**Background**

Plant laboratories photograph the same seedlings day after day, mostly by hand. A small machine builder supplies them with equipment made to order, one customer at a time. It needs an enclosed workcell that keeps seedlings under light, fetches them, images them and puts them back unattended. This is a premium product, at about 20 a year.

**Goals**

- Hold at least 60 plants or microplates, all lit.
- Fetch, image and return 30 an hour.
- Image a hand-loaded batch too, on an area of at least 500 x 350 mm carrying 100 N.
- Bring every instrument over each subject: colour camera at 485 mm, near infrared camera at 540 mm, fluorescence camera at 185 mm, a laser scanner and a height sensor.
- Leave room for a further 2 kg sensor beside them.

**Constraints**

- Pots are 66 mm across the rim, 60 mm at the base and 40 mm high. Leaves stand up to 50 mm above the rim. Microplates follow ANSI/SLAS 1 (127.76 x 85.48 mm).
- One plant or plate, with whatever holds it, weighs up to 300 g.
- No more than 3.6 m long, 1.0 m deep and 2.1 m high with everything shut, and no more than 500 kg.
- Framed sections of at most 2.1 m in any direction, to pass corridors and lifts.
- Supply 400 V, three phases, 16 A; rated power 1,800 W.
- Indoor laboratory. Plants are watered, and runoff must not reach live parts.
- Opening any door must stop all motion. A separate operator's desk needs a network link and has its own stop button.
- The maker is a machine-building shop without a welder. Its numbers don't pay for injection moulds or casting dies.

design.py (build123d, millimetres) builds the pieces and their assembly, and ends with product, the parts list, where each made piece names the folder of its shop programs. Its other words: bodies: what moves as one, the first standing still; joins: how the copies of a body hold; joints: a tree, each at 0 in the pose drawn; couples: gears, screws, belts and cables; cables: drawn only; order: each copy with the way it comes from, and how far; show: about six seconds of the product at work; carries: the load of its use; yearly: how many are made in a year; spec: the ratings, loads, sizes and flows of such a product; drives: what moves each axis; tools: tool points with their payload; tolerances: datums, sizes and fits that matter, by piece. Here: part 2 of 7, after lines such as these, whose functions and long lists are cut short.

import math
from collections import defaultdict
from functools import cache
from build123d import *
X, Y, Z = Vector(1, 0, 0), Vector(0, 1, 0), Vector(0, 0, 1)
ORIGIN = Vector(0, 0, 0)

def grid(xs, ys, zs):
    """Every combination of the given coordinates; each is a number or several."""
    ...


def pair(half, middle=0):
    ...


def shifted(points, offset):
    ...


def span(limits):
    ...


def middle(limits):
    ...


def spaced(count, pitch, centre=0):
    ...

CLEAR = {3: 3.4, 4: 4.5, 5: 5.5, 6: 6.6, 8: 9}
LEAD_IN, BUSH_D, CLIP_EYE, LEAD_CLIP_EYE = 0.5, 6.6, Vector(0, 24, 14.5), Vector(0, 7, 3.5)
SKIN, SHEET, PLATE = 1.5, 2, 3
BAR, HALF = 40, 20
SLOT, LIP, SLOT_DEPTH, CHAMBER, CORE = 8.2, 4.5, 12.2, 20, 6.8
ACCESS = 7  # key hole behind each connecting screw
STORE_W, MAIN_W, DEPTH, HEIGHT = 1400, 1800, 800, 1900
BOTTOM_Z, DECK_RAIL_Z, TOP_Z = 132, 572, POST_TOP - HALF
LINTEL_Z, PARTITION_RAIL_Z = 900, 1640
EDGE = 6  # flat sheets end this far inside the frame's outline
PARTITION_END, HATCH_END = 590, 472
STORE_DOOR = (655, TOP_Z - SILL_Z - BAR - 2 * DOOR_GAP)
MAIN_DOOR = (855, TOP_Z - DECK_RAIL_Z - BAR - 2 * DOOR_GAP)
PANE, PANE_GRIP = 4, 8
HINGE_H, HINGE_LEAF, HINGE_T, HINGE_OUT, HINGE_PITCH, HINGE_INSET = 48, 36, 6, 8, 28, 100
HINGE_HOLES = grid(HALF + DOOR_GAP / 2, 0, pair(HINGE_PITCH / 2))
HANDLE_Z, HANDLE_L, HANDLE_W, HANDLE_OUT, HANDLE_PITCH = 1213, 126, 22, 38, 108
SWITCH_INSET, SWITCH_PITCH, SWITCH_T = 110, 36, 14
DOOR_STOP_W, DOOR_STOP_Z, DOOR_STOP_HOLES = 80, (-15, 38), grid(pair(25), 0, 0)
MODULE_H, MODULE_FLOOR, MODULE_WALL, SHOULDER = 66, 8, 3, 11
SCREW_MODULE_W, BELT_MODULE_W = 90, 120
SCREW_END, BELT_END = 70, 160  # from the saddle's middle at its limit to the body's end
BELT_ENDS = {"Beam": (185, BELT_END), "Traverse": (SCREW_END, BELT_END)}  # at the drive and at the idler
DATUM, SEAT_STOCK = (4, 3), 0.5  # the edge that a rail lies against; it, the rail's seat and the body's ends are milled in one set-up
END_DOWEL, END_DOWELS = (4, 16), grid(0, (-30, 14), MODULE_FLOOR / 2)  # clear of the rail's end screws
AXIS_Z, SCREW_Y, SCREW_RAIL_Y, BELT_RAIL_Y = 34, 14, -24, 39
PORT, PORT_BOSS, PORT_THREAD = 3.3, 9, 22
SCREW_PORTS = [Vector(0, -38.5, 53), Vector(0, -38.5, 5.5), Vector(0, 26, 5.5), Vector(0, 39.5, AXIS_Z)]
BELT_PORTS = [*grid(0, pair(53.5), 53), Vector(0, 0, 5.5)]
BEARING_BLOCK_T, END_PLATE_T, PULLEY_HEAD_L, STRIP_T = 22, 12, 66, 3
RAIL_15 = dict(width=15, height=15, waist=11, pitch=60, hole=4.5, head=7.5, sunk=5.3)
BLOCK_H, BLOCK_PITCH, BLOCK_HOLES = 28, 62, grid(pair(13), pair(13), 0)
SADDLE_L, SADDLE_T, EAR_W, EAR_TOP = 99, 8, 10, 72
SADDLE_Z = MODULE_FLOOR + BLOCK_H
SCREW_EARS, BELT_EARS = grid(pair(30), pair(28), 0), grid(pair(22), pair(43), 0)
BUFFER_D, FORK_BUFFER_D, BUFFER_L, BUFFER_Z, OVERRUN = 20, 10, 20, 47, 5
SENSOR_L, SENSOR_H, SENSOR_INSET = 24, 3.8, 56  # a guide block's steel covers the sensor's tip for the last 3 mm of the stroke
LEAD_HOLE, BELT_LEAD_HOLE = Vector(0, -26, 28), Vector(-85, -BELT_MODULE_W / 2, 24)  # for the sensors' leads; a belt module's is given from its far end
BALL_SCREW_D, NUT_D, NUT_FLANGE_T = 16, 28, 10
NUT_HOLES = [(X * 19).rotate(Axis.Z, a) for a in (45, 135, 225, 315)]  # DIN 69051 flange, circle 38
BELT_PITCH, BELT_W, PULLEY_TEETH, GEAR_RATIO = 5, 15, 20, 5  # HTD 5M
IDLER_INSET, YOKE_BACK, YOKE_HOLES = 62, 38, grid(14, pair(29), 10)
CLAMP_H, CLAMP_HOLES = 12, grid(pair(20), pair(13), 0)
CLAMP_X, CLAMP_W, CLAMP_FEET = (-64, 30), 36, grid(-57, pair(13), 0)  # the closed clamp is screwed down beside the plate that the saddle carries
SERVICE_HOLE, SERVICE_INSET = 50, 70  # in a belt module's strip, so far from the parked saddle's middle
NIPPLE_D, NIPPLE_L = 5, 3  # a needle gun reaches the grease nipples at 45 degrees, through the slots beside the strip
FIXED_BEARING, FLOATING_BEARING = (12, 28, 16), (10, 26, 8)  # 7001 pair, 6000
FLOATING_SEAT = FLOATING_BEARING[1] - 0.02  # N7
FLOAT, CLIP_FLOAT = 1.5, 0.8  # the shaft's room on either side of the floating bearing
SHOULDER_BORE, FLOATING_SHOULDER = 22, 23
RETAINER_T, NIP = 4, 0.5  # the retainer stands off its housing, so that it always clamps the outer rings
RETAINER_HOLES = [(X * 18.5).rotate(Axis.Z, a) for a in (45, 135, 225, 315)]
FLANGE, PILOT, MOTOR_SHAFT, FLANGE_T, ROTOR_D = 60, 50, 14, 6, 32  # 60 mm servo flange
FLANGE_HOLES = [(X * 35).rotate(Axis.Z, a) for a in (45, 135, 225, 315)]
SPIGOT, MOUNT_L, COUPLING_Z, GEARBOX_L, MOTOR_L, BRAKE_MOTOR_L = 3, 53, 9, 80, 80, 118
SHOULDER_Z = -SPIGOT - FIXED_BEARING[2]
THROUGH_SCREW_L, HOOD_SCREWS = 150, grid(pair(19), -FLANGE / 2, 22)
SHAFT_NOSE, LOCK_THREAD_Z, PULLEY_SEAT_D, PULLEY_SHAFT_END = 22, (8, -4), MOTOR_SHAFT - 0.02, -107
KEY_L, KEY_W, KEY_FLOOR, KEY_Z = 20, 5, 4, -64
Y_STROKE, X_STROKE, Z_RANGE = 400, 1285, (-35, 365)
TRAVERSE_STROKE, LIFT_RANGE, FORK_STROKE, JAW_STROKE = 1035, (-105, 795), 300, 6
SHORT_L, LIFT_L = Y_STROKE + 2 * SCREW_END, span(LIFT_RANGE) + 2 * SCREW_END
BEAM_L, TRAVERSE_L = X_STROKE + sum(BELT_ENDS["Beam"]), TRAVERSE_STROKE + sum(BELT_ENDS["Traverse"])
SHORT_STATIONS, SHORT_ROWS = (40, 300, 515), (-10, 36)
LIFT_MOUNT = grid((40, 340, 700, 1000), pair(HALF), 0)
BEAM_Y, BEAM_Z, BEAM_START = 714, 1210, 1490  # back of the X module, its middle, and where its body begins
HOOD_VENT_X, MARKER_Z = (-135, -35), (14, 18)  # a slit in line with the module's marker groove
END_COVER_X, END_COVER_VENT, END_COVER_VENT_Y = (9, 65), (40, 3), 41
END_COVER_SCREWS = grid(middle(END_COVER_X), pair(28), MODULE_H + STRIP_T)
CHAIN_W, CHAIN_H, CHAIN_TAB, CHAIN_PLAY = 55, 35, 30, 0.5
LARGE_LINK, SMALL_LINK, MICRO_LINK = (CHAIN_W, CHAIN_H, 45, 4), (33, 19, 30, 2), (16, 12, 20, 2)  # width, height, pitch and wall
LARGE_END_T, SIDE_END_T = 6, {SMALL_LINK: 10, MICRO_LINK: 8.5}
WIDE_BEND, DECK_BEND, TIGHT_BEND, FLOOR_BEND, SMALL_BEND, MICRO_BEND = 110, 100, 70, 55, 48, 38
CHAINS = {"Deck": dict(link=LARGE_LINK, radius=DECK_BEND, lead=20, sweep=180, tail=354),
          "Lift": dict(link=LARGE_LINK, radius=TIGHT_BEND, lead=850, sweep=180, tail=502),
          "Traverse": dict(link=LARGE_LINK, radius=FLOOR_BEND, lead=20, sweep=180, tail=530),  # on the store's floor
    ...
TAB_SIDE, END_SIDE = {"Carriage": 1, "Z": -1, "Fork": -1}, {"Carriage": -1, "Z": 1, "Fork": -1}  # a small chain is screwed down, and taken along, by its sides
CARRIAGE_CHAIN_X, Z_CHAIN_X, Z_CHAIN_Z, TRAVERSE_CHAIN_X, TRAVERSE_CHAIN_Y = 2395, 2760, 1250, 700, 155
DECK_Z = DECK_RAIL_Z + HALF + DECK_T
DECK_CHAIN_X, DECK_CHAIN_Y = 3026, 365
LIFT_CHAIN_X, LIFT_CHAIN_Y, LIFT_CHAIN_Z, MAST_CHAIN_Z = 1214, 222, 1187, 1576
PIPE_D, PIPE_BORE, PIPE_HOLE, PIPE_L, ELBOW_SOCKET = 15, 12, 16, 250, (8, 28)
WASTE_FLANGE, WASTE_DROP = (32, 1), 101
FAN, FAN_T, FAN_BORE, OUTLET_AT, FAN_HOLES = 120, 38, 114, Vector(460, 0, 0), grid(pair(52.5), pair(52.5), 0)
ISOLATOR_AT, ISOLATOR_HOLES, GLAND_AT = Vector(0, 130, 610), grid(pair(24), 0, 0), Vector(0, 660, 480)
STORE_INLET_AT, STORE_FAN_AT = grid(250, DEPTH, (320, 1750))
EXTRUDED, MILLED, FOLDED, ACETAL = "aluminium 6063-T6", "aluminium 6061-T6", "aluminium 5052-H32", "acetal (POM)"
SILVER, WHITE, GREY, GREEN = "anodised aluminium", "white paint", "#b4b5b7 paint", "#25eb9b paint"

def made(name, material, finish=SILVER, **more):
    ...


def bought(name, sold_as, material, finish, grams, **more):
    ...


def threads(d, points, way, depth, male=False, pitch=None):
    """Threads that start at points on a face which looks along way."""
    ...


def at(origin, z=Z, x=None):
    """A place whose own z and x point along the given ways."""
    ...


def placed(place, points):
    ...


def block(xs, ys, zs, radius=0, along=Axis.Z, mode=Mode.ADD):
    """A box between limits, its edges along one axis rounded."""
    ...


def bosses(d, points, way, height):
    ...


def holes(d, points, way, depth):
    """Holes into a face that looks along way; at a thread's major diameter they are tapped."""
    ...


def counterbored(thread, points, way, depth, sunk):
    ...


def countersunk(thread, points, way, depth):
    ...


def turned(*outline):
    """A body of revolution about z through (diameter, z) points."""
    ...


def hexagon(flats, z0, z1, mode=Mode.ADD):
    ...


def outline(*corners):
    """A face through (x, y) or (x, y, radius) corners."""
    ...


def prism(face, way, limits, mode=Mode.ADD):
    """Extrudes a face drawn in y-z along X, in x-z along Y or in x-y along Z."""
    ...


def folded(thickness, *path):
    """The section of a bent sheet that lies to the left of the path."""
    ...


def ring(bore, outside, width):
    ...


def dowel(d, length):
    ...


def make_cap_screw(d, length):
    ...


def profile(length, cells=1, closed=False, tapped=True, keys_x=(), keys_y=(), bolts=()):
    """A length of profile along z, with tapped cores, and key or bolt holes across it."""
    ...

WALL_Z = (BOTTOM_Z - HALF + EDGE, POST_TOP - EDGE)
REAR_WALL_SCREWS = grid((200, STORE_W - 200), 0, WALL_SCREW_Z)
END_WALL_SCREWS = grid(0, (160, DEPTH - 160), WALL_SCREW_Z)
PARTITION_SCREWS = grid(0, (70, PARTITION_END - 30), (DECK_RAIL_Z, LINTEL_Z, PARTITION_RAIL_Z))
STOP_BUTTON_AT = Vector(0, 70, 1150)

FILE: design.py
@made("Store rear wall", FOLDED, GREY)
def make_store_rear_wall():
    with BuildPart() as sheet:
        block((EDGE, STORE_W - EDGE), (0, SKIN), WALL_Z, 3, Axis.Y)
        holes(CLEAR[5], REAR_WALL_SCREWS, -Y, SKIN)
        holes(PIPE_HOLE, grid(DRIP_WASTE.X, 0, DRIP_WASTE.Z - WASTE_DROP), -Y, SKIN)
        for centre in shifted([STORE_INLET_AT, STORE_FAN_AT], -Y * DEPTH):
            holes(FAN_BORE, [centre], -Y, SKIN)
            holes(CLEAR[4], placed(at(centre, Y), FAN_HOLES), -Y, SKIN)
    return sheet.part


@made("Store end wall", FOLDED, GREY)
def make_store_end_wall():
    with BuildPart() as sheet:
        block((-SKIN, 0), (EDGE, DEPTH - EDGE), WALL_Z, 3, Axis.X)
        holes(CLEAR[5], END_WALL_SCREWS, X, SKIN)
        holes(22.5, [STOP_BUTTON_AT, ISOLATOR_AT], X, SKIN)  # IEC 60947 22 mm controls
        holes(CLEAR[4], placed(at(ISOLATOR_AT, -X), ISOLATOR_HOLES), X, SKIN)
        holes(25.5, [GLAND_AT], X, SKIN)
    return sheet.part


@made("Partition", FOLDED, GREY)
def make_partition():
    with BuildPart() as sheet:
        block((-SKIN, 0), (BAR + 1, PARTITION_END), (DECK_RAIL_Z - HALF, PARTITION_RAIL_Z + HALF), 3, Axis.X)
        block((-SKIN, 0), (0, HATCH_END), (DECK_RAIL_Z + HALF, LINTEL_Z - HALF), 10, Axis.X, Mode.SUBTRACT)  # the fork's hatch
        holes(CLEAR[5], PARTITION_SCREWS, X, SKIN)
    return sheet.part


# ---- Doors


def stile(height):
    return profile(height, tapped=False, keys_x=(HALF, height - HALF))


def pane(width, height):
    with BuildPart() as sheet:
        block(pair(width / 2 - BAR + PANE_GRIP), pair(height / 2 - BAR + PANE_GRIP), pair(PANE / 2))
    return sheet.part


def glazing_gasket(width, height):
    """A U-section strip round the pane's edge, which fills the slot."""
    w, h = width / 2 - BAR, height / 2 - BAR
    with BuildPart() as strip:
        block(pair(w + PANE_GRIP + 3), pair(h + PANE_GRIP + 3), pair(SLOT / 2))
        block(pair(w), pair(h), pair(SLOT / 2), mode=Mode.SUBTRACT)
        block(pair(w + PANE_GRIP), pair(h + PANE_GRIP), pair(PANE / 2), mode=Mode.SUBTRACT)
    return strip.part


@made("Store door stile", EXTRUDED)
def make_store_door_stile():
    return stile(STORE_DOOR[1])


@made("Main door stile", EXTRUDED)
def make_main_door_stile():
    return stile(MAIN_DOOR[1])


@made("Store door member", EXTRUDED)
def make_store_door_member():
    return profile(STORE_DOOR[0] - 2 * BAR)


@made("Main door member", EXTRUDED)
def make_main_door_member():
    return profile(MAIN_DOOR[0] - 2 * BAR)


@made("Store door window", "PC", "clear")
def make_store_door_window():
    return pane(*STORE_DOOR)


@made("Main door window", "PC", "clear")
def make_main_door_window():
    return pane(*MAIN_DOOR)


@bought("Store glazing strip", "glazing strip for slot 8 and 4 mm panels, 3.4 m", "rubber EPDM", "grey rubber", 230)
def make_store_glazing_strip():
    return glazing_gasket(*STORE_DOOR)


@bought("Main glazing strip", "glazing strip for slot 8 and 4 mm panels, 4 m", "rubber EPDM", "grey rubber", 270)
def make_main_glazing_strip():
    return glazing_gasket(*MAIN_DOOR)


HINGE = "profile hinge 40/40, die-cast zinc, 48 x 72"


def hinge_leaf(side, knuckles):
    """The pin runs along z; the leaf lies on the profile's face at y = HINGE_OUT."""
    face = HINGE_OUT - HINGE_T
    with BuildPart() as leaf:
        block((side * HINGE_OUT, side * HINGE_LEAF), (face, HINGE_OUT), pair(HINGE_H / 2), 3, Axis.Y)
        for limits in knuckles:
            bosses(14, [Z * limits[0]], Z, span(limits))
            block((0, side * (HINGE_OUT + 4)), (0, 6), limits)
        countersunk(5, [Vector(side * p.X, face, p.Z) for p in HINGE_HOLES], -Y, HINGE_T)
    return leaf.part


@bought("Hinge frame leaf", HINGE, "zinc", "#cfd0d2 paint", 85)
def make_hinge_frame_leaf():
    knuckles = [(-HINGE_H / 2, -HINGE_H / 4), (HINGE_H / 4, HINGE_H / 2)]
    with BuildPart() as leaf:
        add(hinge_leaf(-1, knuckles))
        Cylinder(3, HINGE_H)
    return leaf.part


@bought("Hinge door leaf", HINGE, "zinc", "#cfd0d2 paint", 75)
def make_hinge_door_leaf():
    with BuildPart() as leaf:
        add(hinge_leaf(1, [pair(HINGE_H / 4 - 0.05)]))
        Hole(3.05)
    return leaf.part


@bought("Door handle", "bridge handle 126 long, holes 108 apart, aluminium", "aluminium", "#e6e6e8 paint", 95)
def make_door_handle():
    end, hand = HANDLE_L / 2, HANDLE_PITCH / 2 - 9
    with BuildPart() as handle:
        prism(outline((-end, 0), (-hand, 0), (-hand, HANDLE_OUT - 9, 6), (hand, HANDLE_OUT - 9, 6), (hand, 0), (end, 0),
                      (end, HANDLE_OUT, 12), (-end, HANDLE_OUT, 12)), Y, pair(HANDLE_W / 2))
        counterbored(5, grid(pair(HANDLE_PITCH / 2), 0, HANDLE_OUT), Z, HANDLE_OUT, HANDLE_OUT - HINGE_T)
    return handle.part


@bought("Door switch", "coded safety switch with holding magnet, 24 V, two channels, 30 N", "PBT", "yellow plastic", 90)
def make_door_switch():
    with BuildPart() as switch:
        block(pair(28), (0, SWITCH_T), (-HALF, 12), 3, Axis.Y)
        block(pair(10), (HINGE_T, SWITCH_T), (-54, -HALF))
        holes(CLEAR[5], grid(pair(SWITCH_PITCH / 2), 0, 0), -Y, SWITCH_T)
    return switch.part


@bought("Door magnet", "coded magnet for a safety switch, with pole plate", "PBT", "yellow plastic", 25)
def make_door_magnet():
    with BuildPart() as magnet:
        block(pair(28), (0, HINGE_T), pair(11), 3, Axis.Y)
        holes(CLEAR[5], grid(pair(SWITCH_PITCH / 2), 0, 0), -Y, HINGE_T)
    return magnet.part


@made("Door stop", FOLDED)
def make_door_stop():  # behind the meeting stiles of a pair
    with BuildPart() as stop:
        block(pair(DOOR_STOP_W / 2), (0, PLATE), DOOR_STOP_Z, 5, Axis.Y)
        holes(CLEAR[5], DOOR_STOP_HOLES, -Y, PLATE)
    return stop.part


# ---- Guides


def rail_stations(length, size):
    return spaced((length - 12) // size["pitch"] + 1, size["pitch"])


def rail_section(size, play=0.0):
    w, n, h = size["width"] / 2 + play, size["waist"] / 2 + play, size["height"]
    flank = [(w, 0), (w, 0.45 * h), (n, 0.58 * h), (n, 0.68 * h), (w, 0.8 * h), (w, h + play)]
    return outline(*flank, *[(-y, z) for y, z in flank[::-1]])


def guide_rail(length, size):
    with BuildPart() as rail:
        prism(rail_section(size), X, pair(length / 2))
        with Locations(*grid(rail_stations(length, size), 0, size["height"])):
            CounterBoreHole(size["hole"] / 2, size["head"] / 2, size["sunk"], size["height"])
    return rail.part


def rail_length(stroke):
    return stroke + 2 * (BLOCK_PITCH + OVERRUN + 1)


def rail_data(stroke):
    return f"profile rail 15, {rail_length(stroke)} long", "bearing steel", "ground steel", round(1.45 * rail_length(stroke))


@bought("Short guide rail", *rail_data(Y_STROKE))
def make_short_guide_rail():
    return guide_rail(rail_length(Y_STROKE), RAIL_15)


@bought("Lift guide rail", *rail_data(span(LIFT_RANGE)))
def make_lift_guide_rail():
    return guide_rail(rail_length(span(LIFT_RANGE)), RAIL_15)


@bought("Beam guide rail", *rail_data(X_STROKE))
def make_beam_guide_rail():
    return guide_rail(rail_length(X_STROKE), RAIL_15)


@bought("Traverse guide rail", *rail_data(TRAVERSE_STROKE))
def make_traverse_guide_rail():
    return guide_rail(rail_length(TRAVERSE_STROKE), RAIL_15)


def grease_nipple(point, way):
    """A funnel nipple, DIN 3405."""
    with Locations(Plane(point, z_dir=way)):
        Cylinder(NIPPLE_D / 2, 2 * NIPPLE_L)
        with Locations(Z * NIPPLE_L):
            Cone(0.5, NIPPLE_D / 2 - 0.5, 1, align=(Align.CENTER, Align.CENTER, Align.MAX), mode=Mode.SUBTRACT)


@bought("Guide block", "profile rail carriage 15, standard, with wipers and an angled grease nipple, 11.4 kN", "bearing steel", "ground steel", 180,
        threads=threads(4, shifted(BLOCK_HOLES, Z * BLOCK_H), Z, 5))
def make_guide_block():
    with BuildPart() as carriage:
        block(pair(19.7), pair(17), (4.3, BLOCK_H))
        block(pair(30.7), pair(16.5), (4.3, BLOCK_H - 1))
        prism(rail_section(RAIL_15, 0.05), X, pair(31), Mode.SUBTRACT)
        holes(4, shifted(BLOCK_HOLES, Z * BLOCK_H), Z, 5)
        grease_nipple(Vector(29.7, 0, 24.8), X + Z)
    return carriage.part


def block_screws(rails, z):
    return [c + p for c in grid(pair(BLOCK_PITCH / 2), rails, z) for p in BLOCK_HOLES]


def rubber_buffer(d, thread):
    with BuildPart() as buffer:
        turned((0, -1.5 * thread), (thread, -1.5 * thread), (thread, 0), (d, 0), (d, BUFFER_L), (0, BUFFER_L))
    return buffer.part


@bought("Rubber buffer", "rubber stop buffer 20 x 20, 70 Shore A, 4 J, stud M6 x 9", "rubber NR", "black rubber", 12, threads=threads(6, [ORIGIN], Z, 9, male=True))
def make_rubber_buffer():
    return rubber_buffer(BUFFER_D, 6)


@bought("Fork buffer", "rubber stop buffer 10 x 20, stud M4 x 6", "rubber NR", "black rubber", 3, threads=threads(4, [ORIGIN], Z, 6, male=True))
def make_fork_buffer():
    return rubber_buffer(FORK_BUFFER_D, 4)


def standoff_data(end):
    length = end - SCREW_END
    return dict(sold_as=f"hexagon standoff M6 x {length}, male to female, steel", material="steel", finish="zinc steel", grams=round(0.67 * length),
                threads=threads(6, [ORIGIN], Z, 9, male=True) + threads(6, [Z * length], Z, 12))


def buffer_standoff(end):
    with BuildPart() as standoff:
        hexagon(10, 0, end - SCREW_END)
        bosses(6, [ORIGIN], -Z, 9)
        holes(6, [Z * (end - SCREW_END)], Z, 12)
    return standoff.part


@bought("Buffer standoff", **standoff_data(BELT_END))
def make_buffer_standoff():
    return buffer_standoff(BELT_END)


@bought("Long buffer standoff", **standoff_data(BELT_ENDS["Beam"][0]))
def make_long_buffer_standoff():
    return buffer_standoff(BELT_ENDS["Beam"][0])


@bought("Lead grommet", "cable grommet for a 6.6 mm hole, push fit", "rubber EPDM", "grey rubber", 0.2)
def make_lead_grommet():
    with BuildPart() as grommet:
        turned((4.6, -PLATE), (BUSH_D, -PLATE), (BUSH_D, 0), (10, 0), (10, 1.5), (4.6, 1.5))
    return grommet.part


@bought("Cable clip", "rubber-lined P-clip 25 x 12, hole 5.5", "steel", "zinc steel", 12)
def make_cable_clip():
    with BuildPart() as clip:
        block(pair(6), (-6, CLIP_EYE.Y - 3), (0, SHEET))
        bosses(28, [CLIP_EYE - X * 6], X, 12)
        holes(25, [CLIP_EYE + X * 6], X, 12)
        holes(CLEAR[5], [ORIGIN], -Z, SHEET)
    return clip.part


@bought("Lead clip", "P-clip that grips a cable of 4.5, hole 3.4", "PA6", "black plastic", 0.5)
def make_lead_clip():
    with BuildPart() as clip:
        block(pair(4), (-4, LEAD_CLIP_EYE.Y), (0, SHEET))
        bosses(6.6, [LEAD_CLIP_EYE - X * 4], X, 8)
        holes(4.4, [LEAD_CLIP_EYE + X * 4], X, 8)
        holes(CLEAR[3], [ORIGIN], -Z, SHEET)
    return clip.part


def flat_sensor():
    with BuildPart() as sensor:
        block(pair(SENSOR_L / 2), pair(4), (0, SENSOR_H), 1)
        countersunk(3, [Z * SENSOR_H], Z, SENSOR_H)
    return sensor.part


@bought("Limit sensor", "flat inductive limit sensor 24 V PNP, range 2.5 mm", "PBT", "black plastic", 6)
def make_limit_sensor():
    return flat_sensor()


@bought("Carrier sensor", "flat diffuse photoelectric sensor 24 V PNP, range 30 mm", "PBT", "dark grey plastic", 6)
def make_carrier_sensor():
    return flat_sensor()


@bought("Fork sensor", "flat diffuse photoelectric sensor 24 V PNP, lens in its end, range 30 mm", "PBT", "dark grey plastic", 6)
def make_fork_sensor():  # looks along the blade at the carrier's tongue
    with BuildPart() as sensor:
        add(flat_sensor())
        bosses(3, [Vector(12, 0, SENSOR_H / 2)], X, 0.5)
    return sensor.part


# ---- Module bodies, strips and ends


def module_section(width, ports, rails, stock=0, **_):
    """A channel with sloped shoulders, a marker groove in each wall, screw ports, and a datum edge outside each rail."""
    h, inner, rail = width / 2, width / 2 - MODULE_WALL, RAIL_15["width"]
    wall = [(h, 0, 1), (h, MARKER_Z[0]), (h - 0.8, MARKER_Z[0]), (h - 0.8, MARKER_Z[1]), (h, MARKER_Z[1]), (h, 57, 6), (h - 8, MODULE_H, 2),
            (h - SHOULDER, MODULE_H), (h - SHOULDER, 48.5, 1), (inner, 48.5, 1), (inner, MODULE_FLOOR)]
    with BuildSketch() as section:
        add(outline(*wall, *[(-c[0], *c[1:]) for c in wall[::-1]]))
        with Locations(*[(p.Y, p.Z) for p in ports if p.Z < 48]):
            Circle(PORT_BOSS / 2)
        with Locations(*[(y + math.copysign(rail + DATUM[0] - stock, y) / 2, MODULE_FLOOR + DATUM[1] / 2) for y in rails]):
            Rectangle(DATUM[0] + stock, DATUM[1])
        if stock:
            with Locations(*[(y, MODULE_FLOOR) for y in rails]):
                Rectangle(rail, 2 * stock)
        with Locations(*[(p.Y, p.Z) for p in ports]):
            Circle(PORT / 2, mode=Mode.SUBTRACT)
    return section.face()


def sensor_points(length, ends, y):
    return grid((ends[0] - SENSOR_INSET, length - ends[1] + SENSOR_INSET), y, MODULE_FLOOR)


def mid_stroke(length, ends):
    return (length - span(ends)) / 2


def rail_screws(length, ends, rails, z):
    return grid([mid_stroke(length, ends) + s for s in rail_stations(rail_length(length - sum(ends)), RAIL_15)], rails, z)


def module_body(length, width, ports, ends, rails, sensor_y):
    with BuildPart() as body:
        prism(module_section(width, ports, rails), X, (0, length))
        for x, way in ((0, -X), (length, X)):
            holes(4, shifted(ports, X * x), way, PORT_THREAD)
            if width == SCREW_MODULE_W:
                holes(END_DOWEL[0] - 0.02, shifted(END_DOWELS, X * x), way, END_DOWEL[1] / 2 + 2)
        holes(4, rail_screws(length, ends, rails, 0), -Z, MODULE_FLOOR)
        holes(3, sensor_points(length, ends, sensor_y), Z, MODULE_FLOOR)
    return body.part


@bought("End dowel", "ISO2338 4x16", "steel", "ground steel", 1.6)
def make_end_dowel():  # two hold each of a ball screw's bearings in line with the rail
    return dowel(*END_DOWEL)


SCREW_BODY = dict(width=SCREW_MODULE_W, ports=SCREW_PORTS, ends=(SCREW_END, SCREW_END), rails=[SCREW_RAIL_Y], sensor_y=-11.5)
BELT_BODY = {size: dict(width=BELT_MODULE_W, ports=BELT_PORTS, ends=ends, rails=pair(BELT_RAIL_Y), sensor_y=-26.5) for size, ends in BELT_ENDS.items()}


@made("Short module body", EXTRUDED)
def make_short_module_body():
    with BuildPart() as body:
        add(module_body(SHORT_L, **SCREW_BODY))
        holes(5, grid(SHORT_STATIONS, SHORT_ROWS, 0), -Z, MODULE_FLOOR)
    return body.part


@made("Lift module body", EXTRUDED)
def make_lift_module_body():
    with BuildPart() as body:
        add(module_body(LIFT_L, **SCREW_BODY))
        holes(4, LIFT_MOUNT, -Z, MODULE_FLOOR)
    return body.part


def belt_body_screws(length):
    return grid((40, length / 2, length - 85), pair(HALF), 0)


def belt_body(size, length):
    with BuildPart() as body:
        add(module_body(length, **BELT_BODY[size]))
        holes(CLEAR[5], belt_body_screws(length), -Z, MODULE_FLOOR)
        holes(BUSH_D, [BELT_LEAD_HOLE + X * length], -Y, MODULE_WALL)
        holes(5, shifted(YOKE_HOLES, X * (length - IDLER_INSET)), Z, YOKE_HOLES[0].Z)
    return body.part


@made("Beam module body", EXTRUDED)
def make_beam_module_body():
    return belt_body("Beam", BEAM_L)


@made("Traverse module body", EXTRUDED)
def make_traverse_module_body():
    return belt_body("Traverse", TRAVERSE_L)


def strip_width(width):
    return width - 2 * (SHOULDER + EAR_W + 2)


def strip_screws(width, xs, z=MODULE_H):
    return grid(xs, pair(strip_width(width) / 2 - 5), z)


def strip_stations(length):
    return -BEARING_BLOCK_T / 2, length + END_PLATE_T / 2


def cover_strip(width, head, length):
    with BuildPart() as strip:
        block((-head, length + END_PLATE_T), pair(strip_width(width) / 2), (MODULE_H, MODULE_H + STRIP_T))
        countersunk(3, strip_screws(width, strip_stations(length), MODULE_H + STRIP_T), Z, STRIP_T)
    return strip.part


@made("Short cover strip", EXTRUDED)
def make_short_cover_strip():
    return cover_strip(SCREW_MODULE_W, BEARING_BLOCK_T, SHORT_L)


@made("Lift cover strip", EXTRUDED)
def make_lift_cover_strip():
    return cover_strip(SCREW_MODULE_W, BEARING_BLOCK_T, LIFT_L)


def service_hole(length):
    return Vector(length - BELT_END - SERVICE_INSET, 0, MODULE_H + STRIP_T)


def belt_strip(length):
    """It stays on when the belt is tightened or changed: a key reaches the yoke's screws, and the belt clamp is drawn under the large hole."""
    with BuildPart() as strip:
        add(cover_strip(BELT_MODULE_W, PULLEY_HEAD_L, length))
        holes(SERVICE_HOLE, [service_hole(length)], Z, STRIP_T)
        holes(ACCESS, shifted(YOKE_HOLES, X * (length - IDLER_INSET)), -Z, MODULE_H)
    return strip.part


@made("Beam cover strip", FOLDED)
def make_beam_cover_strip():
    with BuildPart() as strip:
        add(belt_strip(BEAM_L))
        holes(3, END_COVER_SCREWS, Z, STRIP_T)
    return strip.part


@made("Traverse cover strip", FOLDED)
def make_traverse_cover_strip():
    return belt_strip(TRAVERSE_L)


@bought("Service plug", "flat snap-in blanking plug for a 50 mm hole in 3 mm sheet", "LDPE", "#b9b9bb plastic", 4)
def make_service_plug():
    with BuildPart() as plug:
        bead = [(SERVICE_HOLE, -STRIP_T), (SERVICE_HOLE + 1, -STRIP_T - 0.5), (SERVICE_HOLE - 1, -STRIP_T - 3), (SERVICE_HOLE - 3, -STRIP_T - 3)]
        turned((0, 1), (SERVICE_HOLE + 4, 1), (SERVICE_HOLE + 4, 0), (SERVICE_HOLE, 0), *bead, (SERVICE_HOLE - 3, 0), (0, 0))
    return plug.part


@made("Beam end cover", FOLDED)
def make_beam_end_cover():
    top = MODULE_H + STRIP_T
    with BuildPart() as cover:  # over the slots at the drive end, where the saddle never comes
        block(END_COVER_X, pair(BELT_MODULE_W / 2), (top, top + SKIN), 3)
        with BuildSketch(Plane.XY.offset(top)), Locations(*grid(middle(END_COVER_X), pair(END_COVER_VENT_Y), 0)):
            SlotOverall(*END_COVER_VENT)
        extrude(amount=SKIN, mode=Mode.SUBTRACT)
        holes(CLEAR[3], END_COVER_SCREWS, -Z, SKIN)
    return cover.part


def seat(d, point, way, depth):
    """A bore that fits, with its lead-in."""
    holes(d, [point], way, depth)
    with Locations(at(point, -way)):
        Cone(d / 2 + LEAD_IN, d / 2, LEAD_IN, align=(Align.CENTER, Align.CENTER, Align.MIN), mode=Mode.SUBTRACT)


SCREW_AXIS = Vector(0, SCREW_Y, AXIS_Z)
SCREW_DRIVE = at(SCREW_AXIS - X * BEARING_BLOCK_T, -X)
BELT_DRIVE = at((-PULLEY_HEAD_L / 2, BELT_MODULE_W / 2, AXIS_Z), Y)
SCREW_BUFFER, BELT_BUFFER = (Vector(0, ears[0].Y + EAR_W / 2, BUFFER_Z) for ears in (SCREW_EARS, BELT_EARS))


@made("Bearing housing", MILLED)
def make_bearing_housing():
    outer = -X * BEARING_BLOCK_T
    with BuildPart() as housing:
        block((-BEARING_BLOCK_T, 0), pair(SCREW_MODULE_W / 2), (0, MODULE_H), 3, Axis.X)
        seat(FIXED_BEARING[1], SCREW_AXIS + outer, -X, -SHOULDER_Z)
        holes(SHOULDER_BORE, [SCREW_AXIS], X, BEARING_BLOCK_T)
        counterbored(4, shifted(SCREW_PORTS, outer), -X, BEARING_BLOCK_T, 5)
        holes(5, placed(SCREW_DRIVE, FLANGE_HOLES), -X, 15)
        holes(3, placed(SCREW_DRIVE, RETAINER_HOLES), -X, 10)
        holes(6, [SCREW_BUFFER], X, 14)
        holes(END_DOWEL[0] + 0.02, END_DOWELS, X, BEARING_BLOCK_T)
        holes(BUSH_D, [LEAD_HOLE], X, BEARING_BLOCK_T)
        holes(3, strip_screws(SCREW_MODULE_W, -BEARING_BLOCK_T / 2), Z, 8)
    return housing.part


def end_plate(width, ports, buffer):
    with BuildPart() as plate:
        block((0, END_PLATE_T), pair(width / 2), (0, MODULE_H), 3, Axis.X)
        counterbored(4, shifted(ports, X * END_PLATE_T), X, END_PLATE_T, 5)
        holes(6, [buffer], -X, END_PLATE_T)
        holes(3, strip_screws(width, END_PLATE_T / 2), Z, 8)
    return plate.part


@made("Screw end plate", MILLED)
def make_screw_end_plate():
    with BuildPart() as plate:
        add(end_plate(SCREW_MODULE_W, SCREW_PORTS, SCREW_BUFFER))
        seat(FLOATING_SEAT, SCREW_AXIS + X * END_PLATE_T, X, END_PLATE_T - FLOAT)
        holes(FLOATING_SHOULDER, [SCREW_AXIS], -X, FLOAT)
        holes(END_DOWEL[0] + 0.02, END_DOWELS, -X, END_PLATE_T)
    return plate.part


@made("Belt end plate", MILLED)
def make_belt_end_plate():
    with BuildPart() as plate:
        add(end_plate(BELT_MODULE_W, BELT_PORTS, BELT_BUFFER))
        counterbored(6, [Vector(END_PLATE_T, 0, AXIS_Z)], X, END_PLATE_T, 6)
    return plate.part


@made("Pulley housing", MILLED)
def make_pulley_housing():
    top = BELT_DRIVE.position
    with BuildPart() as housing:
        block((-PULLEY_HEAD_L, 0), pair(BELT_MODULE_W / 2), (0, MODULE_H))
        block((10 - PULLEY_HEAD_L, 20), pair(26), (12, MODULE_H), 11, mode=Mode.SUBTRACT)
        seat(FIXED_BEARING[1], top, Y, -SHOULDER_Z)
        holes(SHOULDER_BORE, [top], Y, BELT_MODULE_W / 2)
        holes(FLOATING_SHOULDER, [top - Y * BELT_MODULE_W], -Y, BELT_MODULE_W / 2)
        seat(FLOATING_SEAT, top - Y * BELT_MODULE_W, -Y, BELT_MODULE_W + PULLEY_SHAFT_END - FLOAT)
        counterbored(4, shifted(BELT_PORTS, -X * PULLEY_HEAD_L), -X, PULLEY_HEAD_L, 5)
        holes(5, placed(BELT_DRIVE, FLANGE_HOLES), Y, 20)
        holes(3, placed(BELT_DRIVE, RETAINER_HOLES), Y, 10)
        holes(6, [BELT_BUFFER], X, 14)
        holes(3, strip_screws(BELT_MODULE_W, -BEARING_BLOCK_T / 2), Z, 8)
    return housing.part


# ---- Saddles

NUT_PLACE = at(SCREW_AXIS - X * SADDLE_L / 2, X)


@made("Screw saddle", MILLED)
def make_screw_saddle():
    length, top = pair(SADDLE_L / 2), SADDLE_Z + SADDLE_T
    with BuildPart() as saddle:
        block(length, (SCREW_RAIL_Y - 17, SCREW_Y), (SADDLE_Z, top))
        block(length, pair(19, SCREW_Y), pair(20, AXIS_Z))
        for ear in SCREW_EARS[:2]:
            block(length, pair(EAR_W / 2, ear.Y), (top, EAR_TOP))
        seat(NUT_D, NUT_PLACE.position, -X, 48)
        holes(BALL_SCREW_D + 2, [NUT_PLACE.position], -X, SADDLE_L)
        holes(5, placed(NUT_PLACE, NUT_HOLES), -X, 14)
        holes(CLEAR[4], block_screws(SCREW_RAIL_Y, top), Z, SADDLE_T)
        holes(5, shifted(SCREW_EARS, Z * EAR_TOP), Z, 14)
    return saddle.part


@made("Belt saddle", MILLED)
def make_belt_saddle():
    length, top = pair(SADDLE_L / 2), SADDLE_Z + SADDLE_T
    with BuildPart() as saddle:
        flank = [(length[1], BELT_RAIL_Y + 17), (length[0], BELT_RAIL_Y + 17), (length[0], CLAMP_W / 2, 7), (CLAMP_X[0], CLAMP_W / 2, 3)]
        prism(outline(*flank, *[(c[0], -c[1], *c[2:]) for c in flank[::-1]]), Z, (SADDLE_Z, top))
        for ear in BELT_EARS[:2]:
            block(length, pair(EAR_W / 2, ear.Y), (top, EAR_TOP))
        holes(CLEAR[4], block_screws(pair(BELT_RAIL_Y), top), Z, SADDLE_T)
        holes(4, shifted(CLAMP_FEET, Z * top), Z, SADDLE_T)
        holes(5, shifted(BELT_EARS, Z * EAR_TOP), Z, 14)
    return saddle.part


# ---- Shafts and bearings

LOCK_THREAD = threads(12, [Z * LOCK_THREAD_Z[0]], Z, -span(LOCK_THREAD_Z), male=True, pitch=1)


def clip_groove(far):
    return far - FLOAT - FLOATING_BEARING[2] - CLIP_FLOAT


def shaft_outline(d, far):
    """Coupling end, lock thread and fixed journal above the body; floating journal with a DIN 471 groove below it."""
    groove, thread = clip_groove(far), LOCK_THREAD_Z[0]
    return [(0, SHAFT_NOSE), (9, SHAFT_NOSE), (10, SHAFT_NOSE - 0.5), (10, thread), (11, thread), (12, thread - 0.5), (12, SHOULDER_Z),
            (d - 0.6, SHOULDER_Z), (d, SHOULDER_Z - 0.3), (d, far), (10, far),
            (10, groove), (9.6, groove), (9.6, groove - 1.1), (10, groove - 1.1), (10, groove - 2.5), (9, groove - 3), (0, groove - 3)]


def screw_far_end(length):
    return -BEARING_BLOCK_T - length


def ball_screw(length):
    with BuildPart() as screw:
        turned(*shaft_outline(BALL_SCREW_D, screw_far_end(length)))
    return screw.part


def ball_nut(length):
    with BuildPart() as part:
        bosses(48, [ORIGIN], -Z, NUT_FLANGE_T)
        block(pair(20), pair(24), (-NUT_FLANGE_T, 0), mode=Mode.INTERSECT)
        bosses(NUT_D - 0.02, [ORIGIN], Z, length - NUT_FLANGE_T)
        Hole(BALL_SCREW_D / 2 + 0.2)
        holes(CLEAR[5], NUT_HOLES, Z, NUT_FLANGE_T)
        grease_nipple(Vector(SCREW_EARS[1].Y - SCREW_Y, 0, -NUT_FLANGE_T), Y - Z)
    return part.part


def screw_data(lead, length):
    return f"ball screw and nut 16 x {lead}, thread {length + 3} long, C7, ends machined, with an angled grease nipple", "bearing steel", "bright steel"


@bought("Y ball screw", *screw_data(10, SHORT_L), 830, threads=LOCK_THREAD)
def make_y_ball_screw():
    return ball_screw(SHORT_L)


@bought("Y ball nut", *screw_data(10, SHORT_L), 240)
def make_y_ball_nut():
    return ball_nut(57)


@bought("Z ball screw", *screw_data(5, SHORT_L), 830, threads=LOCK_THREAD)
def make_z_ball_screw():
    return ball_screw(SHORT_L)


@bought("Z ball nut", *screw_data(5, SHORT_L), 220)
def make_z_ball_nut():
    return ball_nut(50)


@bought("Lift ball screw", *screw_data(10, LIFT_L), 1550, threads=LOCK_THREAD)
def make_lift_ball_screw():
    return ball_screw(LIFT_L)


@bought("Lift ball nut", *screw_data(10, LIFT_L), 240)
def make_lift_ball_nut():
    return ball_nut(57)


PAIR_7001 = "angular contact ball bearings 7001, sealed pair back to back, 12 x 28 x 16"


@bought("Fixed bearing inner ring", PAIR_7001, "bearing steel", "ground steel", 16)
def make_fixed_bearing_inner_ring():
    return ring(FIXED_BEARING[0], 17.5, FIXED_BEARING[2])


@bought("Fixed bearing outer ring", PAIR_7001, "bearing steel", "ground steel", 28)
def make_fixed_bearing_outer_ring():
    return ring(17.6, *FIXED_BEARING[1:])

@bought("Floating bearing inner ring", "BEARING 6000", "bearing steel", "ground steel", 6)
def make_floating_bearing_inner_ring():
    return ring(FLOATING_BEARING[0], 15.1, FLOATING_BEARING[2])


@bought("Floating bearing outer ring", "BEARING 6000", "bearing steel", "ground steel", 13)
def make_floating_bearing_outer_ring():
    return ring(15.2, *FLOATING_BEARING[1:])


@made("Bearing retainer", MILLED)
def make_bearing_retainer():
    with BuildPart() as retainer:  # clamps the outer rings, and centres the motor mount
        bosses(PILOT - 0.06, [Z * NIP], Z, RETAINER_T)
        chamfer(retainer.edges().sort_by(Axis.Z)[-1], LEAD_IN)
        bosses(FIXED_BEARING[1] - 0.06, [Z * NIP], -Z, SPIGOT + NIP)
        Hole(SHOULDER_BORE / 2)
        holes(CLEAR[3], RETAINER_HOLES, -Z, NIP + RETAINER_T)
    return retainer.part


@bought("Bearing lock nut", "precision lock nut M12 x 1, self-locking", "steel", "black steel", 12, threads=threads(12, [Z * 8], Z, 8, pitch=1))
def make_bearing_lock_nut():
    with BuildPart() as part:
        hexagon(17, 1, 8)
        bosses(16.5, [ORIGIN], Z, 1)
        Hole(6)
    return part.part


@bought("Circlip", "shaft circlip DIN 471 10 x 1, groove 9.6 x 1.1", "spring steel", "black steel", 0.4, flexible=True)
def make_circlip():
    with BuildPart() as clip:
        add(ring(9.6, 13.4, 1))
        block((0, 8), pair(0.8), (0, 1), mode=Mode.SUBTRACT)
    return clip.part


@made("Pulley shaft", "steel C45", "blackened steel", threads=LOCK_THREAD)
def make_pulley_shaft():
    with BuildPart() as shaft:
        turned(*shaft_outline(PULLEY_SEAT_D, PULLEY_SHAFT_END))
        block((KEY_FLOOR, MOTOR_SHAFT), pair(KEY_W / 2), pair(KEY_L / 2, KEY_Z), 2.49, Axis.X, Mode.SUBTRACT)  # DIN 6885 keyway 5 x 3
    return shaft.part


@bought("Parallel key", "parallel key DIN 6885 A 5 x 5 x 20", "steel", "bright steel", 3.7)
def make_parallel_key():
    with BuildPart() as key:
        block((KEY_FLOOR, KEY_FLOOR + KEY_W), pair(KEY_W / 2), pair(KEY_L / 2), 2.49, Axis.X)
    return key.part


# ---- Motors


@made("Motor mount", MILLED)
def make_motor_mount():
    with BuildPart() as mount:
        block(pair(FLANGE / 2), pair(FLANGE / 2), (0, MOUNT_L), 4)
        seat(PILOT, Z * MOUNT_L, Z, MOUNT_L)  # one bore takes the motor's pilot and the bearing retainer
        holes(CLEAR[5], FLANGE_HOLES, -Z, MOUNT_L)
        holes(ACCESS, grid(9, -FLANGE / 2, (COUPLING_Z + 5, COUPLING_Z + 25)), -Y, FLANGE / 2)  # in line with the coupling's clamp screws
        holes(3, HOOD_SCREWS, -Y, 9)
    return mount.part


@bought("Shaft coupling", "disc coupling with slit clamp hubs, 30 x 30, bores 10 and 14, 10 N m", "aluminium", "aluminium", 45)
def make_shaft_coupling():
    with BuildPart() as coupling:
        turned((10, 0), (30, 0), (30, 11), (26, 11), (26, 19), (30, 19), (30, 30), (MOTOR_SHAFT, 30), (MOTOR_SHAFT, 13.5), (10, 13.5))
        for hub in ((0, 10), (20, 30)):
            block((0, 15), pair(0.5), hub, mode=Mode.SUBTRACT)
    return coupling.part


def flanged_case(length):
    """A 60 mm case behind its flange at z = 0, fluted for the flange screws."""
    with BuildPart() as case:
        block(pair(FLANGE / 2), pair(FLANGE / 2), (-length, 0), 4)
        for p in FLANGE_HOLES:
            block(pair(11, 1.24 * p.X), pair(11, 1.24 * p.Y), (-length, -FLANGE_T), 5, mode=Mode.SUBTRACT)
        bosses(PILOT - 0.02, [ORIGIN], Z, 3)
        holes(CLEAR[5], FLANGE_HOLES, Z, FLANGE_T)
        holes(MOTOR_SHAFT + 0.1, [Z * 3], Z, 49.05)
        holes(ROTOR_D + 1, [-Z * 8], Z, 34)
    return case.part


def servo_case(length):
    with BuildPart() as case:
        add(flanged_case(length))
        for z in (12 - length, 36 - length):  # keyed encoder and power plugs
            block((FLANGE / 2, FLANGE / 2 + 12), pair(10), pair(8, z), 2, Axis.X)
    return case.part


def output_shaft():
    """With a motor's magnet core, or a gearbox's planet carrier."""
    with BuildPart() as shaft:
        turned((0, -46), (MOTOR_SHAFT, -46), (MOTOR_SHAFT, 29.5), (MOTOR_SHAFT - 1, 30), (0, 30))
        bosses(ROTOR_D, [-Z * 9], -Z, 32)
    return shaft.part


SERVO_400 = "AC servo motor 60 mm, 230 V 400 W, 1.27 N m, 3000 rpm, absolute encoder"
SERVO_200 = "AC servo motor 60 mm, 230 V 200 W, 0.64 N m, 3000 rpm, absolute encoder"
SERVO_BRAKED = SERVO_200 + ", spring brake 1.3 N m"
GEARBOX = "planetary gearbox 60 mm, ratio 5, 27 N m, with slit clamp hub for the motor shaft"


@bought("Gantry servo motor", SERVO_400, "aluminium", "black paint", 850)
def make_gantry_servo_motor():
    return servo_case(MOTOR_L)


@bought("Gantry servo rotor", SERVO_400, "steel", "bright steel", 250)
def make_gantry_servo_rotor():
    return output_shaft()


@bought("Traverse servo motor", SERVO_200, "aluminium", "black paint", 600)
def make_traverse_servo_motor():
    return servo_case(MOTOR_L - 16)


@bought("Traverse servo rotor", SERVO_200, "steel", "bright steel", 180)
def make_traverse_servo_rotor():
    return output_shaft()


@bought("Braked servo motor", SERVO_BRAKED, "aluminium", "black paint", 1000)
def make_braked_servo_motor():
    return servo_case(BRAKE_MOTOR_L)


@bought("Braked servo rotor", SERVO_BRAKED, "steel", "bright steel", 200)
def make_braked_servo_rotor():
    return output_shaft()


@bought("Gearbox case", GEARBOX, "aluminium", "aluminium", 750)
def make_gearbox_case():
    with BuildPart() as case:
        block(pair(FLANGE / 2), pair(FLANGE / 2), (-GEARBOX_L, 0), 4)
        bosses(PILOT - 0.02, [ORIGIN], Z, 3)
        holes(CLEAR[5], FLANGE_HOLES, Z, GEARBOX_L)
        holes(MOTOR_SHAFT + 0.1, [Z * 3], Z, GEARBOX_L)
        holes(ROTOR_D + 1, [-Z * 8], Z, 34)
        holes(24.1, [-Z * GEARBOX_L], -Z, GEARBOX_L - 46)
        holes(PILOT, [-Z * GEARBOX_L], -Z, 4)
    return case.part


@bought("Gearbox output shaft", GEARBOX, "steel", "bright steel", 220)
def make_gearbox_output_shaft():
    return output_shaft()


@bought("Gearbox clamp hub", GEARBOX, "steel", "bright steel", 70)
def make_gearbox_clamp_hub():
    with BuildPart() as hub:
        turned((0, -46.1), (24, -46.1), (24, 5 - GEARBOX_L), (MOTOR_SHAFT, 5 - GEARBOX_L), (MOTOR_SHAFT, -49), (0, -49))
        block((0, 12), pair(0.5), (-GEARBOX_L, -60), mode=Mode.SUBTRACT)
    return hub.part


@bought("Motor through screw", "motor through screw M5 x 150, hexagon socket, class 8.8", "steel", "black steel", 24,
        threads=threads(5, [-Z * THROUGH_SCREW_L], -Z, 30, male=True))
def make_motor_through_screw():
    return make_cap_screw(5, THROUGH_SCREW_L)


# ---- Toothed belts

HTD_5M = dict(pitch=BELT_PITCH, width=BELT_W, land=0.57, back=1.17, tooth=1.9, face=17, flange=36, rim=1.5)
GT2 = dict(pitch=2, width=6, land=0.25, back=0.38, tooth=0.7, face=7, flange=16, rim=1)


def pitch_radius(size):
    return PULLEY_TEETH * size["pitch"] / (2 * math.pi)


def toothed_wheel(size, bore):
    """The teeth lie about z = 0, between two flanges."""
    tips = pitch_radius(size) - size["land"]
    with BuildPart() as wheel:
        with BuildSketch():
            Circle(tips)
            with PolarLocations(tips, PULLEY_TEETH, 180 / PULLEY_TEETH):
                RectangleRounded(2.2 * size["tooth"], 0.64 * size["pitch"], 0.2 * size["pitch"], mode=Mode.SUBTRACT)
        extrude(amount=size["face"] / 2, both=True)
        for way in (Z, -Z):
            bosses(size["flange"], [way * size["face"] / 2], way, size["rim"])
        Hole(bore / 2)
    return wheel.part


def toothed_belt(size, centres):
    radius = pitch_radius(size)
    land = radius - size["land"]
    with BuildPart() as belt:
        with BuildSketch():
            with Locations((centres / 2, 0)):
                SlotCenterToCenter(centres, 2 * (radius + size["back"]))
                Rectangle(centres, 2 * (land - size["tooth"]), mode=Mode.SUBTRACT)
            for x, start in ((0, 90), (centres, 270)):
                with Locations((x, 0)):
                    Circle(land, mode=Mode.SUBTRACT)
                    with PolarLocations(land - 0.4 * size["tooth"], PULLEY_TEETH // 2, start + 180 / PULLEY_TEETH, 180):
                        Rectangle(1.2 * size["tooth"], 0.4 * size["pitch"])
        extrude(amount=size["width"] / 2, both=True)
    return belt.part


PULLEY_SET_SCREW = Vector(0, -12, -14)


@bought("Drive pulley", "timing pulley HTD 5M, 20 teeth, 15 mm belt, bore 14, keyway", "aluminium", "aluminium", 36, threads=threads(4, [PULLEY_SET_SCREW], -Y, 5))
def make_drive_pulley():
    with BuildPart() as pulley:
        add(toothed_wheel(HTD_5M, MOTOR_SHAFT))
        turned((MOTOR_SHAFT, -18), (24, -18), (24, -10), (MOTOR_SHAFT, -10))
        block((0, 9.3), pair(2.51), (-18, 10), mode=Mode.SUBTRACT)
        holes(4, [PULLEY_SET_SCREW], -Y, 8)
    return pulley.part


IDLER = "idler pulley HTD 5M, 20 teeth, on two sealed ball bearings, bore 8"


@bought("Idler pulley", IDLER, "aluminium", "aluminium", 30)
def make_idler_pulley():
    return toothed_wheel(HTD_5M, 14.1)


@bought("Idler inner race", IDLER, "bearing steel", "ground steel", 14)
def make_idler_inner_race():
    return ring(8, 14, 22.6)


@bought("Idler pin", "ISO2338 8x40", "steel", "ground steel", 16)
def make_idler_pin():
    return dowel(8, 40)


@made("Idler yoke", MILLED)
def make_idler_yoke():
    axle = AXIS_Z - MODULE_FLOOR
    with BuildPart() as yoke:
        block((-14, YOKE_BACK), pair(36), (0, YOKE_HOLES[0].Z))
        block((-14, YOKE_BACK), pair(20), (0, axle + 10))
        block((-30, 23), pair(11.5), (0, axle + 10), 7, mode=Mode.SUBTRACT)
        block((0, YOKE_BACK), pair(7), (0, 3), mode=Mode.SUBTRACT)  # straddles the body's screw port
        with BuildSketch():
            with Locations(*[(p.X, p.Y) for p in YOKE_HOLES]):
                SlotCenterToCenter(12, CLEAR[5])
        extrude(amount=YOKE_HOLES[0].Z, mode=Mode.SUBTRACT)
        holes(7.98, [Vector(0, 20, axle)], Y, 40)
        holes(6, [Vector(YOKE_BACK, 0, axle)], X, 20)
    return yoke.part


def belt_centres(length):
    return PULLEY_HEAD_L / 2 + length - IDLER_INSET


def belt_length(size, centres):
    """In whole teeth."""
    return size["pitch"] * (round(2 * centres / size["pitch"]) + PULLEY_TEETH)


@bought("Beam belt", f"timing belt HTD 5M, 15 wide, steel cords, cut to {belt_length(HTD_5M, belt_centres(BEAM_L))}", "rubber", "black rubber", 200)
def make_beam_belt():
    return toothed_belt(HTD_5M, belt_centres(BEAM_L))


@bought("Traverse belt", f"timing belt HTD 5M, 15 wide, steel cords, cut to {belt_length(HTD_5M, belt_centres(TRAVERSE_L))}", "rubber", "black rubber", 160)
def make_traverse_belt():
    return toothed_belt(HTD_5M, belt_centres(TRAVERSE_L))


@bought("Belt clamp", "toothed clamp plate set for both ends of a belt HTD 5M, 15 wide, with fixing lug", "aluminium", "aluminium", 85,
        threads=threads(4, shifted(CLAMP_HOLES, Z * CLAMP_H), Z, CLAMP_H))
def make_belt_clamp():
    line = AXIS_Z + pitch_radius(HTD_5M) - SADDLE_Z - SADDLE_T
    with BuildPart() as clamp:
        block(CLAMP_X, pair(CLAMP_W / 2), (0, CLAMP_H))
        block(CLAMP_X, pair(BELT_W / 2 + 0.2), (line - HTD_5M["land"] - HTD_5M["tooth"], line + HTD_5M["back"]), mode=Mode.SUBTRACT)
        holes(4, CLAMP_HOLES, -Z, CLAMP_H)
        holes(CLEAR[4], CLAMP_FEET, -Z, CLAMP_H)
    return clamp.part


# ---- Cable chains
# Six bridge an axis: each is screwed down by its tab, and its other end is locked in a bracket on the moving body.
# The short bends on beam, head and mast have free ends; the first two guide fixed cables.

DECK_CHAIN = at((DECK_CHAIN_X, DECK_CHAIN_Y, DECK_Z + CHAIN_H / 2 + DECK_BEND), X)
LIFT_CHAIN = at((LIFT_CHAIN_X, LIFT_CHAIN_Y, LIFT_CHAIN_Z), -Y, -Z)
TRAVERSE_CHAIN = at((TRAVERSE_CHAIN_X, TRAVERSE_CHAIN_Y, BOTTOM_Z - HALF + CHAIN_H / 2 + FLOOR_BEND), -Y)
LARGE_END_HOLES, SMALL_END_HOLES = grid(0, pair(15), 0), grid(pair(8), 0, 0)


def chain_tab(name):
    """The middle of the tab's underside, with z toward the screws' heads."""
    (width, height, *_), radius, lead, *_ = CHAINS[name].values()
    centre = Vector(lead + CHAIN_TAB / 2, -radius)
    return at(centre + Z * TAB_SIDE[name] * width / 2, -Z * TAB_SIDE[name]) if name in TAB_SIDE else at(centre - Y * height / 2, Y)


def chain_end(name):
    """The middle of the end bracket's outer face, with z outward."""
    (width, height, *_), radius, *_, tail = CHAINS[name].values()
    way, reach = (Z * END_SIDE[name], width / 2 + SIDE_END_T[CHAINS[name]["link"]]) if name in TAB_SIDE else (Y, height / 2 + LARGE_END_T)
    return at(Vector(tail + CHAIN_TAB / 2, radius) + way * (reach + CHAIN_PLAY), way)


def end_holes(name):
    return SMALL_END_HOLES if name in TAB_SIDE else LARGE_END_HOLES


def chain_tab_holes(name):
    return placed(chain_tab(name), end_holes(name))


FLOOR_NUTS = [Vector(p.X, p.Y, -SKIN) for p in placed(TRAVERSE_CHAIN, chain_tab_holes("Traverse"))]


def cable_chain(name):
    """The fixed run lies along +x under the bend's middle, and ends in a tab."""
    (width, height, pitch, wall), radius, lead, sweep, tail = CHAINS[name].values()
    inner, outer, end = radius - height / 2, radius + height / 2, Rot(Z=-sweep)
    count = round(math.radians(sweep) * radius / pitch)
    links = ([Pos(x, 0) for x in range(pitch // 2, lead - 10, pitch)] + [Rot(Z=-sweep * (k + 0.5) / count) for k in range(count)]
             + [end * Pos(-x, 0) for x in range(pitch // 2, tail - pitch // 2, pitch)])
    with BuildPart() as chain:
        with BuildSketch(Plane.XY.offset(-width / 2), Plane.XY.offset(width / 2 - wall)):
            Circle(outer)
            Circle(inner, mode=Mode.SUBTRACT)
            add(outline((0, 0), *[tuple((-Y * 2 * outer).rotate(Axis.Z, -sweep * k / 3))[:2] for k in range(4)]), mode=Mode.INTERSECT)
            with Locations((lead / 2, -radius)):
                Rectangle(lead, height)
            with Locations(end * Pos(-tail / 2, -radius)):
                Rectangle(tail, height)
            with Locations(end * Pos(-tail, -radius)):
                Circle(height / 2 - 0.5)
                Circle(wall + 1, mode=Mode.SUBTRACT)
        extrude(amount=wall)
        with BuildSketch():
            with Locations(*[link * Pos(0, -r) for link in links for r in (inner + wall / 2, outer - wall / 2 - 0.5)]):
                Rectangle(5 * wall, 0.75 * wall)
        extrude(amount=width / 2 - wall, both=True)
        with Locations(chain_tab(name) * Pos(-2.5, 0, wall / 2)):
            Box(CHAIN_TAB + 5, height if name in TAB_SIDE else width, wall)
        with Locations(chain_tab(name) * Pos(Z=wall)), Locations(*end_holes(name)):
            Hole(CLEAR[4] / 2, wall)
    return chain.part


def chain_data(name):
    (width, height, _, wall), radius, lead, sweep, tail = CHAINS[name].values()
    length = round(lead + tail + math.radians(sweep) * radius)
    return (f"cable chain {height - 2.5 * wall:g} x {width - 2 * wall} inside, R {radius}, {length} long, with fixed end bracket", "PA6", "#77787a plastic",
            round(length * {LARGE_LINK: 0.7, SMALL_LINK: 0.25, MICRO_LINK: 0.1}[CHAINS[name]["link"]]))


@bought("Deck cable chain", *chain_data("Deck"))
def make_deck_cable_chain():
    return cable_chain("Deck")


@bought("Lift cable chain", *chain_data("Lift"))
def make_lift_cable_chain():
    return cable_chain("Lift")


@bought("Traverse cable chain", *chain_data("Traverse"))
def make_traverse_cable_chain():
    return cable_chain("Traverse")


@bought("Carriage cable chain", *chain_data("Carriage"))
def make_carriage_cable_chain():
    return cable_chain("Carriage")


@bought("Z cable chain", *chain_data("Z"))
def make_z_cable_chain():
    return cable_chain("Z")


@bought("Fork cable chain", *chain_data("Fork"))
def make_fork_cable_chain():
    return cable_chain("Fork")


@bought("Beam cable chain", *chain_data("Beam"))
def make_beam_cable_chain():
    return cable_chain("Beam")


@bought("Head cable chain", *chain_data("Head"))
def make_head_cable_chain():
    return cable_chain("Head")


@bought("Mast cable chain", *chain_data("Mast"))
def make_mast_cable_chain():
    return cable_chain("Mast")


@bought("Large chain end", "moving end bracket for a cable chain 25 x 47 inside, with two M4 bushes", "PA6", "#77787a plastic", 28,
        threads=threads(4, LARGE_END_HOLES, Z, LARGE_END_T))
def make_large_chain_end():
    half = CHAIN_W / 2 + CHAIN_PLAY
    with BuildPart() as bracket:
        block((-CHAIN_TAB, CHAIN_TAB / 2), pair(half + 3), (-LARGE_END_T - CHAIN_H, 0), 2, Axis.Y)
        block(pair(CHAIN_TAB), pair(half), (-LARGE_END_T - CHAIN_H, -LARGE_END_T), mode=Mode.SUBTRACT)
        holes(4, LARGE_END_HOLES, Z, LARGE_END_T)
    return bracket.part


def side_bracket(link):
    with BuildPart() as bracket:
        block((-CHAIN_TAB, CHAIN_TAB / 2), pair(link[1] / 2), (-SIDE_END_T[link], 0), 3)
        holes(4, SMALL_END_HOLES, Z, SIDE_END_T[link])
    return bracket.part


@bought("Small chain end", "moving end bracket for a cable chain 14 x 29 inside, side mounting, with two M4 bushes", "PA6", "#77787a plastic", 12,
        threads=threads(4, SMALL_END_HOLES, Z, SIDE_END_T[SMALL_LINK]))
def make_small_chain_end():
    return side_bracket(SMALL_LINK)


@bought("Micro chain end", "moving end bracket for a cable chain 7 x 12 inside, side mounting, with two M4 bushes", "PA6", "#77787a plastic", 8,
        threads=threads(4, SMALL_END_HOLES, Z, SIDE_END_T[MICRO_LINK]))
def make_micro_chain_end():
    return side_bracket(MICRO_LINK)


# The arms that carry the end brackets, each from the middle of its bracket's face: the screws of its foot, and the way that their heads look
ARM_FEET = {"Deck": (grid(pair(12), 0, BEAM_Z - BAR - (DECK_CHAIN * chain_end("Deck")).position.Z), -Z), "Lift": (grid(34, (52, 68), 0), X),
            "Traverse": (grid(pair(8), 76, -27.5), Z), "Carriage": (grid((-80, -62), -20, 18), Y), "Z": (grid(57, -28.5, pair(8)), Y)}


def arm_screws(name, chain):
    return shifted(ARM_FEET[name][0], (chain * chain_end(name)).position)


def chain_arm(name, way, limits, path, bracket_holes, bracket_side, thread=4):
    feet, heads = ARM_FEET[name]
    with BuildPart() as arm:
        prism(folded(PLATE, *path), way, limits)
        holes(CLEAR[4], bracket_holes, bracket_side, PLATE)
        holes(CLEAR[thread], feet, -heads, PLATE)
    return arm.part


@made("Deck chain arm", FOLDED, GREY)
def make_deck_chain_arm():
    top = ARM_FEET["Deck"][0][0].Z
    return chain_arm("Deck", X, pair(22), [(-15, 0), (HALF, 0), (HALF, top), (-15, top)], placed(at(ORIGIN, Z, Y), LARGE_END_HOLES), -Z, thread=5)
